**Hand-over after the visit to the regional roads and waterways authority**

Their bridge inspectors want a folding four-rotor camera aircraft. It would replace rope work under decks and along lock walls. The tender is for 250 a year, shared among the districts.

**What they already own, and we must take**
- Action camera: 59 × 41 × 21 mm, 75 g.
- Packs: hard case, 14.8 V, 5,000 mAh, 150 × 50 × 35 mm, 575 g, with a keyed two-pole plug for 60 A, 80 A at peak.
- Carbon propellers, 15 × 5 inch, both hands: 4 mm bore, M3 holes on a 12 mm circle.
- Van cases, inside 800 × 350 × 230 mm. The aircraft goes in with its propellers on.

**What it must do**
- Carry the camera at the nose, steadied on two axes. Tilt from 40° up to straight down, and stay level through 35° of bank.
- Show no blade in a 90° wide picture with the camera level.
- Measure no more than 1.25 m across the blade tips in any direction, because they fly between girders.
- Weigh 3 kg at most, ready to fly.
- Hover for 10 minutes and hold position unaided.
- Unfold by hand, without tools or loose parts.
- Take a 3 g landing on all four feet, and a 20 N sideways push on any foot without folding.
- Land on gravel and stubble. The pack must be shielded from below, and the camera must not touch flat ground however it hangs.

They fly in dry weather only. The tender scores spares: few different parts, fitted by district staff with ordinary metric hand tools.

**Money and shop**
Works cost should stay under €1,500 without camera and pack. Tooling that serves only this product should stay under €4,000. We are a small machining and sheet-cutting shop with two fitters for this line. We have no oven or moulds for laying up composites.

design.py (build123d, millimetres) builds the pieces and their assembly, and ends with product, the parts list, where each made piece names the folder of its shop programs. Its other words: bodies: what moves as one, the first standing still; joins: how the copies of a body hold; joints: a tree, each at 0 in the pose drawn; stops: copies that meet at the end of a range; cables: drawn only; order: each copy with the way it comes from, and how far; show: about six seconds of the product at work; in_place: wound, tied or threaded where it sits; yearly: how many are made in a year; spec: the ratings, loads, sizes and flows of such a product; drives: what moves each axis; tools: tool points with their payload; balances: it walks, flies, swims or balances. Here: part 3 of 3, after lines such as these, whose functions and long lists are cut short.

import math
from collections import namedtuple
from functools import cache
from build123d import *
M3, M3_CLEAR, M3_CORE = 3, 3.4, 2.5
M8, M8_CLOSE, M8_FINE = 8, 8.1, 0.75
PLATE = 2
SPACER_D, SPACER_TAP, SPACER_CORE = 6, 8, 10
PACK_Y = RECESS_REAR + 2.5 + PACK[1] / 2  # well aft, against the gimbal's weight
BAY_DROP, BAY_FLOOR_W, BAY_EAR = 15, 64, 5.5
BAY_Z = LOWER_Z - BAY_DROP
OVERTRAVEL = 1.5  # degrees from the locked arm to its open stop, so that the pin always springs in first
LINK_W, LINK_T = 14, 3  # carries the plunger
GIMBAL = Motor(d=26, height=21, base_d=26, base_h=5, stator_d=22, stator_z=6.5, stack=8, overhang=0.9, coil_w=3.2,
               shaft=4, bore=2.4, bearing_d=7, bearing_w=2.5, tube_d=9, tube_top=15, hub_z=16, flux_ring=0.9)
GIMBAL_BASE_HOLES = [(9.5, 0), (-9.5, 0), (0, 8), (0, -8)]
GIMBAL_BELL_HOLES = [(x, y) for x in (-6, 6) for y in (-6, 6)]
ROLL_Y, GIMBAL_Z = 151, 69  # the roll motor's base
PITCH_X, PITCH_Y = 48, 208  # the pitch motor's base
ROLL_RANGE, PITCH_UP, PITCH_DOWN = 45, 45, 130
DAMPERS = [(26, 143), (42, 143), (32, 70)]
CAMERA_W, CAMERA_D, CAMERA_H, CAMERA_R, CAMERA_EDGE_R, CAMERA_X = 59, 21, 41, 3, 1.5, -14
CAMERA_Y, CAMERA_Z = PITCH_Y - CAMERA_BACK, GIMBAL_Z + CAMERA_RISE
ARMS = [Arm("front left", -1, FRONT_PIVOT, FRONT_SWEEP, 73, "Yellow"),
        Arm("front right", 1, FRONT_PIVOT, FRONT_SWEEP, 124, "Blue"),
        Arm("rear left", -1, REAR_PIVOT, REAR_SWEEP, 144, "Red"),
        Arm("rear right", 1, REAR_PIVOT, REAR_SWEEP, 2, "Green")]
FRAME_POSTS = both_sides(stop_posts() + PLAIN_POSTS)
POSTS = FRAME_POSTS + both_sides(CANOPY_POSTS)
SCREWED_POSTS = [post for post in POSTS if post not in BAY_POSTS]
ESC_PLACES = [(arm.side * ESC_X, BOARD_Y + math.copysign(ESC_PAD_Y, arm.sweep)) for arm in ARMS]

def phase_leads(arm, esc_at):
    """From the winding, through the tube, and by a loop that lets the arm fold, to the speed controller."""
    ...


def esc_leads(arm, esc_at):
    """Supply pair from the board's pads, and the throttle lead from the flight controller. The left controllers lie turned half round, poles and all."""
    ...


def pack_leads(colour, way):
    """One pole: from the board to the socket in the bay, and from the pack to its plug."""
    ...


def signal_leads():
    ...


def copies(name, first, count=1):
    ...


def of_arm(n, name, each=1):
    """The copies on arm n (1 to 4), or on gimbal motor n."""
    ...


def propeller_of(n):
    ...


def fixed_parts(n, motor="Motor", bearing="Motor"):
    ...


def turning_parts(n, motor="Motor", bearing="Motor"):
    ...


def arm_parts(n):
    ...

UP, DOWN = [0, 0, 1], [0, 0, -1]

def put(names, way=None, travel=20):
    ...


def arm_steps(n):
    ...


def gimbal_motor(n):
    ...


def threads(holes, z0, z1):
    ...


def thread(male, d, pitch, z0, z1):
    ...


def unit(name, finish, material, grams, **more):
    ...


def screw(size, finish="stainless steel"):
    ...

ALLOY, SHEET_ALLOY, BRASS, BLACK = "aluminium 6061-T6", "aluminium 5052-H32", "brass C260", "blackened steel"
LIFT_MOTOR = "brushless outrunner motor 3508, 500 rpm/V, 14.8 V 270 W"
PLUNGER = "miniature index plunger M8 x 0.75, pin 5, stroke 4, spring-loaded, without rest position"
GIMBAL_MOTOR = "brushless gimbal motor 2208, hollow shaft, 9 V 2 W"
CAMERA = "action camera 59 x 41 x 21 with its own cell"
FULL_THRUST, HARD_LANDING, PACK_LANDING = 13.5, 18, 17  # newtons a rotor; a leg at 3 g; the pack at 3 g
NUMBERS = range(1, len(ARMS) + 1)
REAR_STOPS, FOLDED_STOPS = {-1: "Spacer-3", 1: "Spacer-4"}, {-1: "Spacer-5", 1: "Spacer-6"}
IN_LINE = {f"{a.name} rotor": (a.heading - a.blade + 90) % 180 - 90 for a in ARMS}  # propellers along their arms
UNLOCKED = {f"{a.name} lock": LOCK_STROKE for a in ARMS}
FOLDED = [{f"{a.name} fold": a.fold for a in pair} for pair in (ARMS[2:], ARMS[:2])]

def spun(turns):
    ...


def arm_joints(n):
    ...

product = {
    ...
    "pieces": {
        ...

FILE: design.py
        "Motor bearing inner ring": unit(LIFT_MOTOR, "steel", "steel", 0.3),
        "Gimbal motor base": unit(GIMBAL_MOTOR, "black paint", "aluminium", 7, threads=threads(GIMBAL_BASE_HOLES, 0, GIMBAL.base_h)),
        "Gimbal motor stator": unit(GIMBAL_MOTOR, "steel", "steel", 10),
        "Gimbal motor winding": unit(GIMBAL_MOTOR, "copper", "copper", 6),
        "Gimbal motor magnet ring": unit(GIMBAL_MOTOR, "black paint", "steel", 8),
        "Gimbal motor bell": unit(GIMBAL_MOTOR, "black paint", "aluminium", 7, threads=threads(GIMBAL_BELL_HOLES, GIMBAL.height, GIMBAL.hub_z)),
        "Gimbal motor shaft": unit(GIMBAL_MOTOR, "steel", "steel", 1.3),
        "Gimbal motor circlip": unit(GIMBAL_MOTOR, BLACK, "steel", 0.05),
        "Gimbal bearing outer ring": unit(GIMBAL_MOTOR, "steel", "steel", 0.25),  # MR74ZZ, 4 x 7 x 2.5
        "Gimbal bearing inner ring": unit(GIMBAL_MOTOR, "steel", "steel", 0.1),
        "Clockwise propeller": unit("carbon propeller 15 x 5, clockwise", "#0b0c0c plastic", "carbon fibre", 22),
        "Anticlockwise propeller": unit("carbon propeller 15 x 5, anticlockwise", "#0b0c0c plastic", "carbon fibre", 22),
        "Speed controller": unit("brushless speed controller 30 A, four cells", "#30343a plastic", "plastic", 24),
        "Flight controller": unit("flight controller 5 V 1.5 W with gyroscopes, accelerometers and barometer", "#b02a24 plastic", "plastic", 30),
        "Receiver": unit("radio receiver 2.4 GHz 5 V", "black plastic", "plastic", 9),
        "Aerial": unit("2.4 GHz aerial, two whips on a boom with a two-hole foot", "#2a2a2a plastic", "plastic", 5),
        "Lock body": unit(PLUNGER, "zinc steel", "steel", 5, threads=[thread(True, M8, M8_FINE, 0, LINK_T + PLATE)]),
        "Lock pin": unit(PLUNGER, "black plastic", "stainless steel", 5),  # with its plastic knob
        "Mast socket": unit("keyed six-pole panel socket M8 x 0.75, with lead", "black plastic", "plastic", 2, threads=[thread(True, M8, M8_FINE, 0, -7)]),
        "Mast plug": unit("keyed six-pole plug", "black plastic", "plastic", 1),
        "Satellite puck": unit("satellite receiver and compass 5 V", "black plastic", "plastic", 14),
        "Status light": unit("status light module 5 V 0.3 W", "black plastic", "plastic", 8),
        "Flow sensor": unit("optical-flow and range sensor 5 V 0.5 W, view 42 degrees, range 8 m", "black plastic", "plastic", 4),
        "Gimbal controller": unit("two-axis brushless gimbal controller 9 V", "#24406e plastic", "plastic", 14),
        "Inertial sensor": unit("inertial sensor module MPU-6050", "black plastic", "plastic", 1.5),
        "Camera": unit(CAMERA, "#454c4a plastic", "plastic", 69),
        "Camera lens": unit(CAMERA, "black plastic", "glass", 6),
        "Camera pad": unit("self-adhesive foam pad 1.5 mm", "black foam", "foam", 0.3),
        "Damper": unit("gimbal damper ball 14 mm", "black rubber", "silicone", 1.1),
        "Battery pack": unit("protected lithium polymer pack in a hard case, four cells, 5000 mAh 14.8 V, with 100 A fuse, protection board and thermistor",
                             "#151a19 plastic", "plastic", 575),
        "Pack plug": unit("keyed two-pole battery plug 60 A, 80 A peak", "#5b9be6 plastic", "plastic", 4),
        "Battery socket": unit("keyed two-pole battery socket 60 A, 80 A peak", "#5b9be6 plastic", "plastic", 4),
        "Pack pad": unit("self-adhesive foam battery pad 2 mm", "black foam", "foam", 3),
        **{name: unit("hook-and-loop strap 20 x 250", "black fabric", "fabric", 5) for name in ("Pack strap", "Plug strap")},
        "Tray standoff": unit("aluminium hexagon standoff M3 x 15, male and female", "aluminium", "aluminium", 1.1,
                              threads=[thread(True, M3, 0.5, 0, 8), thread(False, M3, 0.5, -BAY_DROP, SPACER_TAP - BAY_DROP)]),
        "Foam pad": unit("double-sided foam mounting pad 26 x 18 x 2", "black foam", "foam", 0.3),
        "Grommet": unit("rubber grommet 7 mm, for a 10 mm hole in a 2 mm plate", "black rubber", "rubber", 0.4),
        "Tube bush": unit("rubber end bush for a 14 mm bore", "black rubber", "rubber", 0.4),
        "Mast pin": unit("spring pin ISO 8752 2 x 10", "stainless steel", "stainless steel", 0.2),
        "Slot liner": unit("self-adhesive silicone edge strip 5.5 x 0.5", "black rubber", "silicone", 0.2),
        "Shaft sleeve": unit("PTFE cable sleeve 2.4 x 1.6", "white plastic", "PTFE", 0.15),
        "Arm tie": unit("nylon cable tie 2.5 x 100", "white plastic", "PA6", 0.2),
        "Mast tie": unit("nylon cable tie 2.5 x 100", "black plastic", "PA6", 0.2),
        # Every screw that goes into tapped metal takes medium thread-locker
        # Those beside the canopy or the camera have a dry nylon patch instead, as the liquid cracks their plastics
        **{name: screw("ISO7380 M3x8", BLACK) for name in ("Lower screw", "Upper screw", "Tray screw", "Motor screw")},
        "Canopy screw": screw("ISO7380 M3x10", BLACK),
        "Cheek screw": screw("ISO4762 M3x8", BLACK),
        "Aerial screw": screw("ISO4762 M3x10", BLACK),
        **{name: screw("ISO7380 M3x8") for name in ("Mast screw", "Board screw", "Seat screw", "Jaw screw")},
        **{name: screw("ISO7380 M3x6") for name in ("Gimbal base screw", "Gimbal bell screw")},  # longer ones would reach the windings
        "Clamp screw": screw("ISO7380 M3x16"),  # 0.5 N m
        "Propeller screw": screw("ISO7380 M3x12"),
        "Bracket screw": screw("ISO7380 M3x10"),
        "Cross screw": screw("ISO7380 M3x20"),
        **{name: screw("ISO7380 M3x25") for name in ("Mount bolt", "Keeper screw")},
        "Pivot bolt": screw("ISO7380 M4x45", BLACK),
        "Hinge screw": screw("ISO4762 M3x20"),  # 0.5 N m
        "Stop pin": screw("ISO2338 3x26", BLACK),
        "Pivot nut": screw("ISO10511 M4"),
        "Bracket nut": screw("ISO10511 M3"),
        "Socket nut": screw("ISO4035 M8x0.75"),
        **{name: screw("CLINCH M3") for name in ("Mast nut", "Keeper nut")},  # in laminate, the knurled broaching kind of this size
        "Board post": screw("STANDOFF M3x8"),  # likewise
    },
    "bodies": {
        "frame": ["Lower plate-1"],
        **{f"{a.name} arm": arm_parts(n) for n, a in zip(NUMBERS, ARMS)},
        **{f"{a.name} lock pin": [f"Lock pin-{n}"] for n, a in zip(NUMBERS, ARMS)},
        **{f"{a.name} propeller": turning_parts(n) + [propeller_of(n), f"Propeller cap-{n}"] + of_arm(n, "Propeller screw", 2) for n, a in zip(NUMBERS, ARMS)},
        "roll link": ["Roll arm-1", "Arm tie-1"] + turning_parts(1, "Gimbal motor", "Gimbal") + of_arm(1, "Gimbal bell screw", 4)
                     + fixed_parts(2, "Gimbal motor", "Gimbal") + of_arm(2, "Gimbal base screw", 4),
        "pitch link": ["Cradle-1", "Camera seat-1", "Camera jaw-1", "Camera pad-1", "Camera-1", "Camera lens-1", "Inertial sensor-1", "Shaft sleeve-1", "Stop pin-2"]
                      + copies("Seat screw", 1, 2) + copies("Jaw screw", 1, 2)
                      + turning_parts(2, "Gimbal motor", "Gimbal") + of_arm(2, "Gimbal bell screw", 4),
    },
    "joins": [
        *[[f"Arm tube-{n}", f"{half}-{n}", "clamp"] for n in NUMBERS for half in ("Hinge block", "Hinge cap", "Motor mount", "Mount cap")],
        *[[ring_, f"Spacer-{len(POSTS) + n}", "press"] for n in NUMBERS for ring_ in of_arm(n, "Foot", 2)],
        *[[f"Tube bush-{n}", f"Arm tube-{n}", "press"] for n in NUMBERS],
        *[[f"Pivot sleeve-{n}", f"Hinge block-{n}", "glue"] for n in NUMBERS],  # by retaining compound
        *[[shim_, f"Pivot sleeve-{n}", "press"] for n in NUMBERS for shim_ in of_arm(n, "Hinge shim", 2)],
        ["Stop pin-1", "Roll bracket-1", "press"], ["Stop pin-2", "Cradle-1", "press"],
        ["Mast pin-1", "Mast foot-1", "press"], ["Mast pin-2", "Puck tray-1", "press"],
        *[[f"Slot liner-{n}", f"Motor mount-{n}", "glue"] for n in NUMBERS],
        *[[grommet_, "Lower plate-1", "snap"] for grommet_ in copies("Grommet", 1, 2)],
        ["Arm tie-1", "Roll arm-1", "tie"], ["Mast tie-1", "Mast-1", "tie"],
        *[[f"Mast nut-{k}", "Upper plate-1", "press"] for k in NUMBERS],
        *[[pressed, "Lower plate-1", "press"] for pressed in copies("Board post", 1, 4) + copies("Keeper nut", 1, 2)],
        *[[ball, plate, "snap"] for ball in copies("Damper", 1, 2 * len(DAMPERS))
          for plate in ("Lower plate-1", "Gimbal plate-1")],
        *[[f"Foam pad-{k}", held, "glue"] for k, held in enumerate(copies("Speed controller", 1, 4) + [
            "Flight controller-1", "Receiver-1", "Gimbal controller-1", "Status light-1"], 1)],
        *[[f"Foam pad-{k}", "Gimbal plate-1" if k == 7 else "Lower plate-1", "glue"] for k in range(1, 9)],
        ["Mast-1", "Mast foot-1", "glue"], ["Mast-1", "Puck tray-1", "glue"],
        ["Satellite puck-1", "Puck tray-1", "glue"], ["Inertial sensor-1", "Cradle-1", "glue"], ["Flow sensor-1", "Upper plate-1", "glue"],  # by thin adhesive tape
        ["Camera lens-1", "Camera-1", "glue"],  # the camera is sold with its lens fixed in it
        ["Camera pad-1", "Camera seat-1", "glue"], ["Pack pad-1", "Battery tray-1", "glue"],  # the pads' own adhesive
        ["Pack strap-1", "Battery pack-1", "tie"], ["Plug strap-1", "Battery pack-1", "tie"], ["Plug strap-1", "Pack plug-1", "tie"],  # closed by hook and loop
        ["Pack plug-1", "Battery socket-1", "press"], ["Mast plug-1", "Mast socket-1", "press"],  # their sprung contacts grip, and they pull out by hand
    ],
    "joints": [
        *[joint for n in NUMBERS for joint in arm_joints(n)],
        {"name": "gimbal roll", "type": "hinge", "on": "frame", "moves": "roll link", "at": [0, ROLL_Y, GIMBAL_Z], "axis": [0, 1, 0], "range": [-ROLL_RANGE, ROLL_RANGE]},
        {"name": "gimbal pitch", "type": "hinge", "on": "roll link", "moves": "pitch link", "at": [PITCH_X, PITCH_Y, GIMBAL_Z], "axis": [1, 0, 0], "range": [-PITCH_DOWN, PITCH_UP]},
    ],
    "stops": [
        *[{"joint": f"{a.name} fold", "at": -OVERTRAVEL, "between": [f"Hinge cap-{n}", f"Spacer-{n}"]} for n, a in zip(NUMBERS, ARMS[:2])],
        *[{"joint": f"{a.name} fold", "at": a.fold if a.sweep > 0 else -OVERTRAVEL, "between": [f"Arm tube-{n}", REAR_STOPS[a.side]]} for n, a in zip(NUMBERS, ARMS)],
        *[{"joint": f"{a.name} fold", "at": a.fold, "between": [f"Hinge cap-{n}", FOLDED_STOPS[a.side]]} for n, a in zip(NUMBERS[2:], ARMS[2:])],
        *[{"joint": "gimbal roll", "at": at, "between": ["Roll arm-1", "Stop pin-1"]} for at in (-ROLL_RANGE, ROLL_RANGE)],
        *[{"joint": "gimbal pitch", "at": at, "between": ["Stop pin-2", "Roll arm-1"]} for at in (-PITCH_DOWN, PITCH_UP)],
    ],
    "drives": [
        *[{"joint": f"{a.name} rotor", "by": [f"Motor stator-{n}", f"Motor magnet ring-{n}"], "rated": 0.2, "peak": 0.29, "speed": 36000, "brake": False}
          for n, a in zip(NUMBERS, ARMS)],
        *[{"joint": joint, "by": [f"Gimbal motor stator-{n}", f"Gimbal motor magnet ring-{n}"], "rated": 0.03, "peak": 0.05, "speed": speed, "brake": False}
          for n, joint, speed in ((1, "gimbal roll", 100), (2, "gimbal pitch", 130))],
    ],
    "tools": [{"on": "Cradle-1", "at": [CAMERA_X, CAMERA_Y, CAMERA_Z], "payload_kg": 0.075}],  # the payload is the camera itself
    "balances": True,  # it flies
    # Rails:
    #   14.8 V, 19 A in hover, 63 A at full throttle: pack, with its own fuse and cut-off -> keyed plug in the bay -> 12 AWG pair -> distribution board.
    #     Board -> 16 AWG pair -> each 30 A speed controller -> three 18 AWG phases through the tube -> motor.
    #     Full throttle, 14.8 V, is 12 V of back EMF at 6000 rpm and 15.7 A through 0.17 ohm: 0.29 N m, 232 W a motor.
    #     The flight controller scales its throttle by the pack's voltage, so a full pack gives no more; unscaled, 16.8 V would draw 18 A a motor, 72 A in all.
    #   Both regulators lie behind a 2 A fuse.
    #   5 V, 1 A: regulator on the board -> three-core lead, with the pack's voltage -> flight controller, which feeds the
    #     receiver, the mast socket for the puck, the flow sensor and the status light by their own leads, and sends each speed controller its throttle lead.
    #   9 V, 1 A: regulator on the board -> two-core lead -> gimbal controller -> a three-core lead to each gimbal motor, 0.45 A peak,
    #     and a four-core lead through the pitch shaft to the inertial sensor. One more lead brings the tilt command.
    # The camera records on its own cell. The motors have no brakes or encoders.
    "cables": [
        *[cable for a, at in zip(ARMS, ESC_PLACES) for cable in (*phase_leads(a, at), *esc_leads(a, at))],
        *pack_leads("red", -1), *pack_leads("blue", 1), *signal_leads(),
    ],
    "order": [
        *[step for n in NUMBERS for step in arm_steps(n)],
        {"group": "upper deck", "steps": [put("Upper plate-1"), put("Flow sensor-1", UP), put("Mast socket-1", UP), put(copies("Mast nut", 1, 4) + ["Socket nut-1"], DOWN)]},
        {"group": "mast", "steps": [put("Mast foot-1"), put("Mast-1", UP), put("Puck tray-1", UP), put(copies("Mast pin", 1, 2), [1, 0, 0]),
                                    put("Satellite puck-1", UP), {"put": ["Mast tie-1"], "in_place": "tied"}]},
        {"group": "camera head", "steps": [
            put("Cradle-1"), put("Stop pin-2", [1, 0, 0]),
            put(gimbal_motor(2), [1, 0, 0]), put(of_arm(2, "Gimbal bell screw", 4), [-1, 0, 0]), put("Inertial sensor-1", [-1, 0, 0]),
            put("Shaft sleeve-1", [1, 0, 0], 30), put("Camera seat-1", [-1, 0, 0]), put(copies("Seat screw", 1, 2), [-1, 0, 0]), put("Camera pad-1", [-1, 0, 0])]},
        {"group": "gimbal", "steps": [
            put("Roll bracket-1"), put("Stop pin-1", [0, 1, 0]), put(gimbal_motor(1), [0, 1, 0]), put(of_arm(1, "Gimbal base screw", 4), [0, -1, 0]),
            put("Gimbal plate-1", DOWN), put(copies("Bracket screw", 1, 2), UP), put(copies("Bracket nut", 1, 2), DOWN),
            put("Foam pad-7", DOWN), put("Gimbal controller-1", DOWN),
            put("Roll arm-1", [0, 1, 0]), put(of_arm(1, "Gimbal bell screw", 4), [0, 1, 0]),
            put("@camera head", [-1, 0, 0]), put(of_arm(2, "Gimbal base screw", 4), [1, 0, 0]), {"put": ["Arm tie-1"], "in_place": "tied"}]},
        put("Lower plate-1"), put(copies("Board post", 1, 4), DOWN), put(copies("Keeper nut", 1, 2), UP),
        put(copies("Spacer", 1, len(POSTS)), UP), put(copies("Lower screw", 1, len(SCREWED_POSTS)) + copies("Tray standoff", 1, 4), DOWN),
        put(copies("Damper", 1, 2 * len(DAMPERS)) + copies("Grommet", 1, 2), DOWN),
        put("Foam pad-8", DOWN), put("Status light-1", DOWN),
        put("Distribution board-1", UP, 30), put(copies("Board screw", 1, 4), UP, 30),  # the battery lead is soldered to it beforehand, and hangs in the bay
        put(copies("Foam pad", 1, 6), UP, 30), put(copies("Speed controller", 1, 4) + ["Flight controller-1", "Receiver-1"], UP, 30),
        *[put(f"@{a.name}", UP, 60) for a in ARMS],  # each stands on its own foot, with its sleeve in the plate
        put("@upper deck", UP, 30), put(copies("Upper screw", 1, len(FRAME_POSTS)), UP),
        put(copies("Pivot bolt", 1, 4), UP, 50), *[put(f"@lock {n}", DOWN) for n in NUMBERS], put(copies("Pivot nut", 1, 4), DOWN),
        put("@gimbal", DOWN, 50), put(copies("Keeper", 1, 2), DOWN, 25), put(copies("Keeper screw", 1, 2), DOWN, 30),
        put("Battery tray-1", DOWN), put(copies("Tray screw", 1, 4), DOWN), put("Pack pad-1", UP, 50),
        # Every lead inside the frame is plugged in by now, through the upper plate's windows
        put("Canopy-1", UP, 40), put(copies("Canopy bush", 1, 4), UP), put(copies("Canopy screw", 1, 4), UP),
        put("@mast", UP), put(copies("Mast screw", 1, 4), UP), put("Mast plug-1", UP),
        put(["Camera-1", "Camera lens-1"], [-1, 0, 0], 70), put("Camera jaw-1", [-1, 0, 0]), put(copies("Jaw screw", 1, 2), DOWN),
        put("Battery pack-1", UP, 50), put("Pack plug-1", UP),
        {"put": ["Plug strap-1", "Pack strap-1"], "in_place": "threaded"},
        # The battery socket is joined to see that each motor turns the right way, and pulled off again before the propellers go on
        put([propeller_of(n) for n in NUMBERS], UP), put(copies("Propeller cap", 1, 4), UP), put(copies("Propeller screw", 1, 8), UP),
        put("Battery socket-1", [0, 1, 0], 10),  # to fly
    ],
    "show": [
        {"move": {**IN_LINE, **UNLOCKED}, "seconds": 0.3},
        {"move": FOLDED[0], "seconds": 0.5},
        {"move": FOLDED[1], "seconds": 0.7},
        {"move": dict.fromkeys(FOLDED[1], 0), "seconds": 0.7},
        {"move": dict.fromkeys(FOLDED[0], 0), "seconds": 0.5},
        {"move": dict.fromkeys(UNLOCKED, 0), "seconds": 0.3},
        {"move": {**spun(3), "gimbal pitch": -90}, "seconds": 1.2, "steady": True},
        {"move": {**spun(5), "gimbal pitch": -30, "gimbal roll": 30}, "seconds": 0.8, "steady": True},
        {"move": {**spun(7), "gimbal pitch": 20, "gimbal roll": -30}, "seconds": 0.8, "steady": True},
        {"move": {**spun(9), "gimbal pitch": 0, "gimbal roll": 0}, "seconds": 0.8, "steady": True},
    ],
    "spec": {"grams": 2270, "volts": 14.8,
             "loads": [{"on": f"Motor mount-{n}", "newtons": FULL_THRUST, "way": UP, "at": list(a.stator.position)} for n, a in zip(NUMBERS, ARMS)]
                      + [{"on": f"Spacer-{len(POSTS) + n}", "newtons": HARD_LANDING, "way": UP} for n in NUMBERS]
                      + [{"on": "Battery tray-1", "newtons": PACK_LANDING, "way": DOWN, "at": [0, PACK_Y, BAY_Z]}]},
}
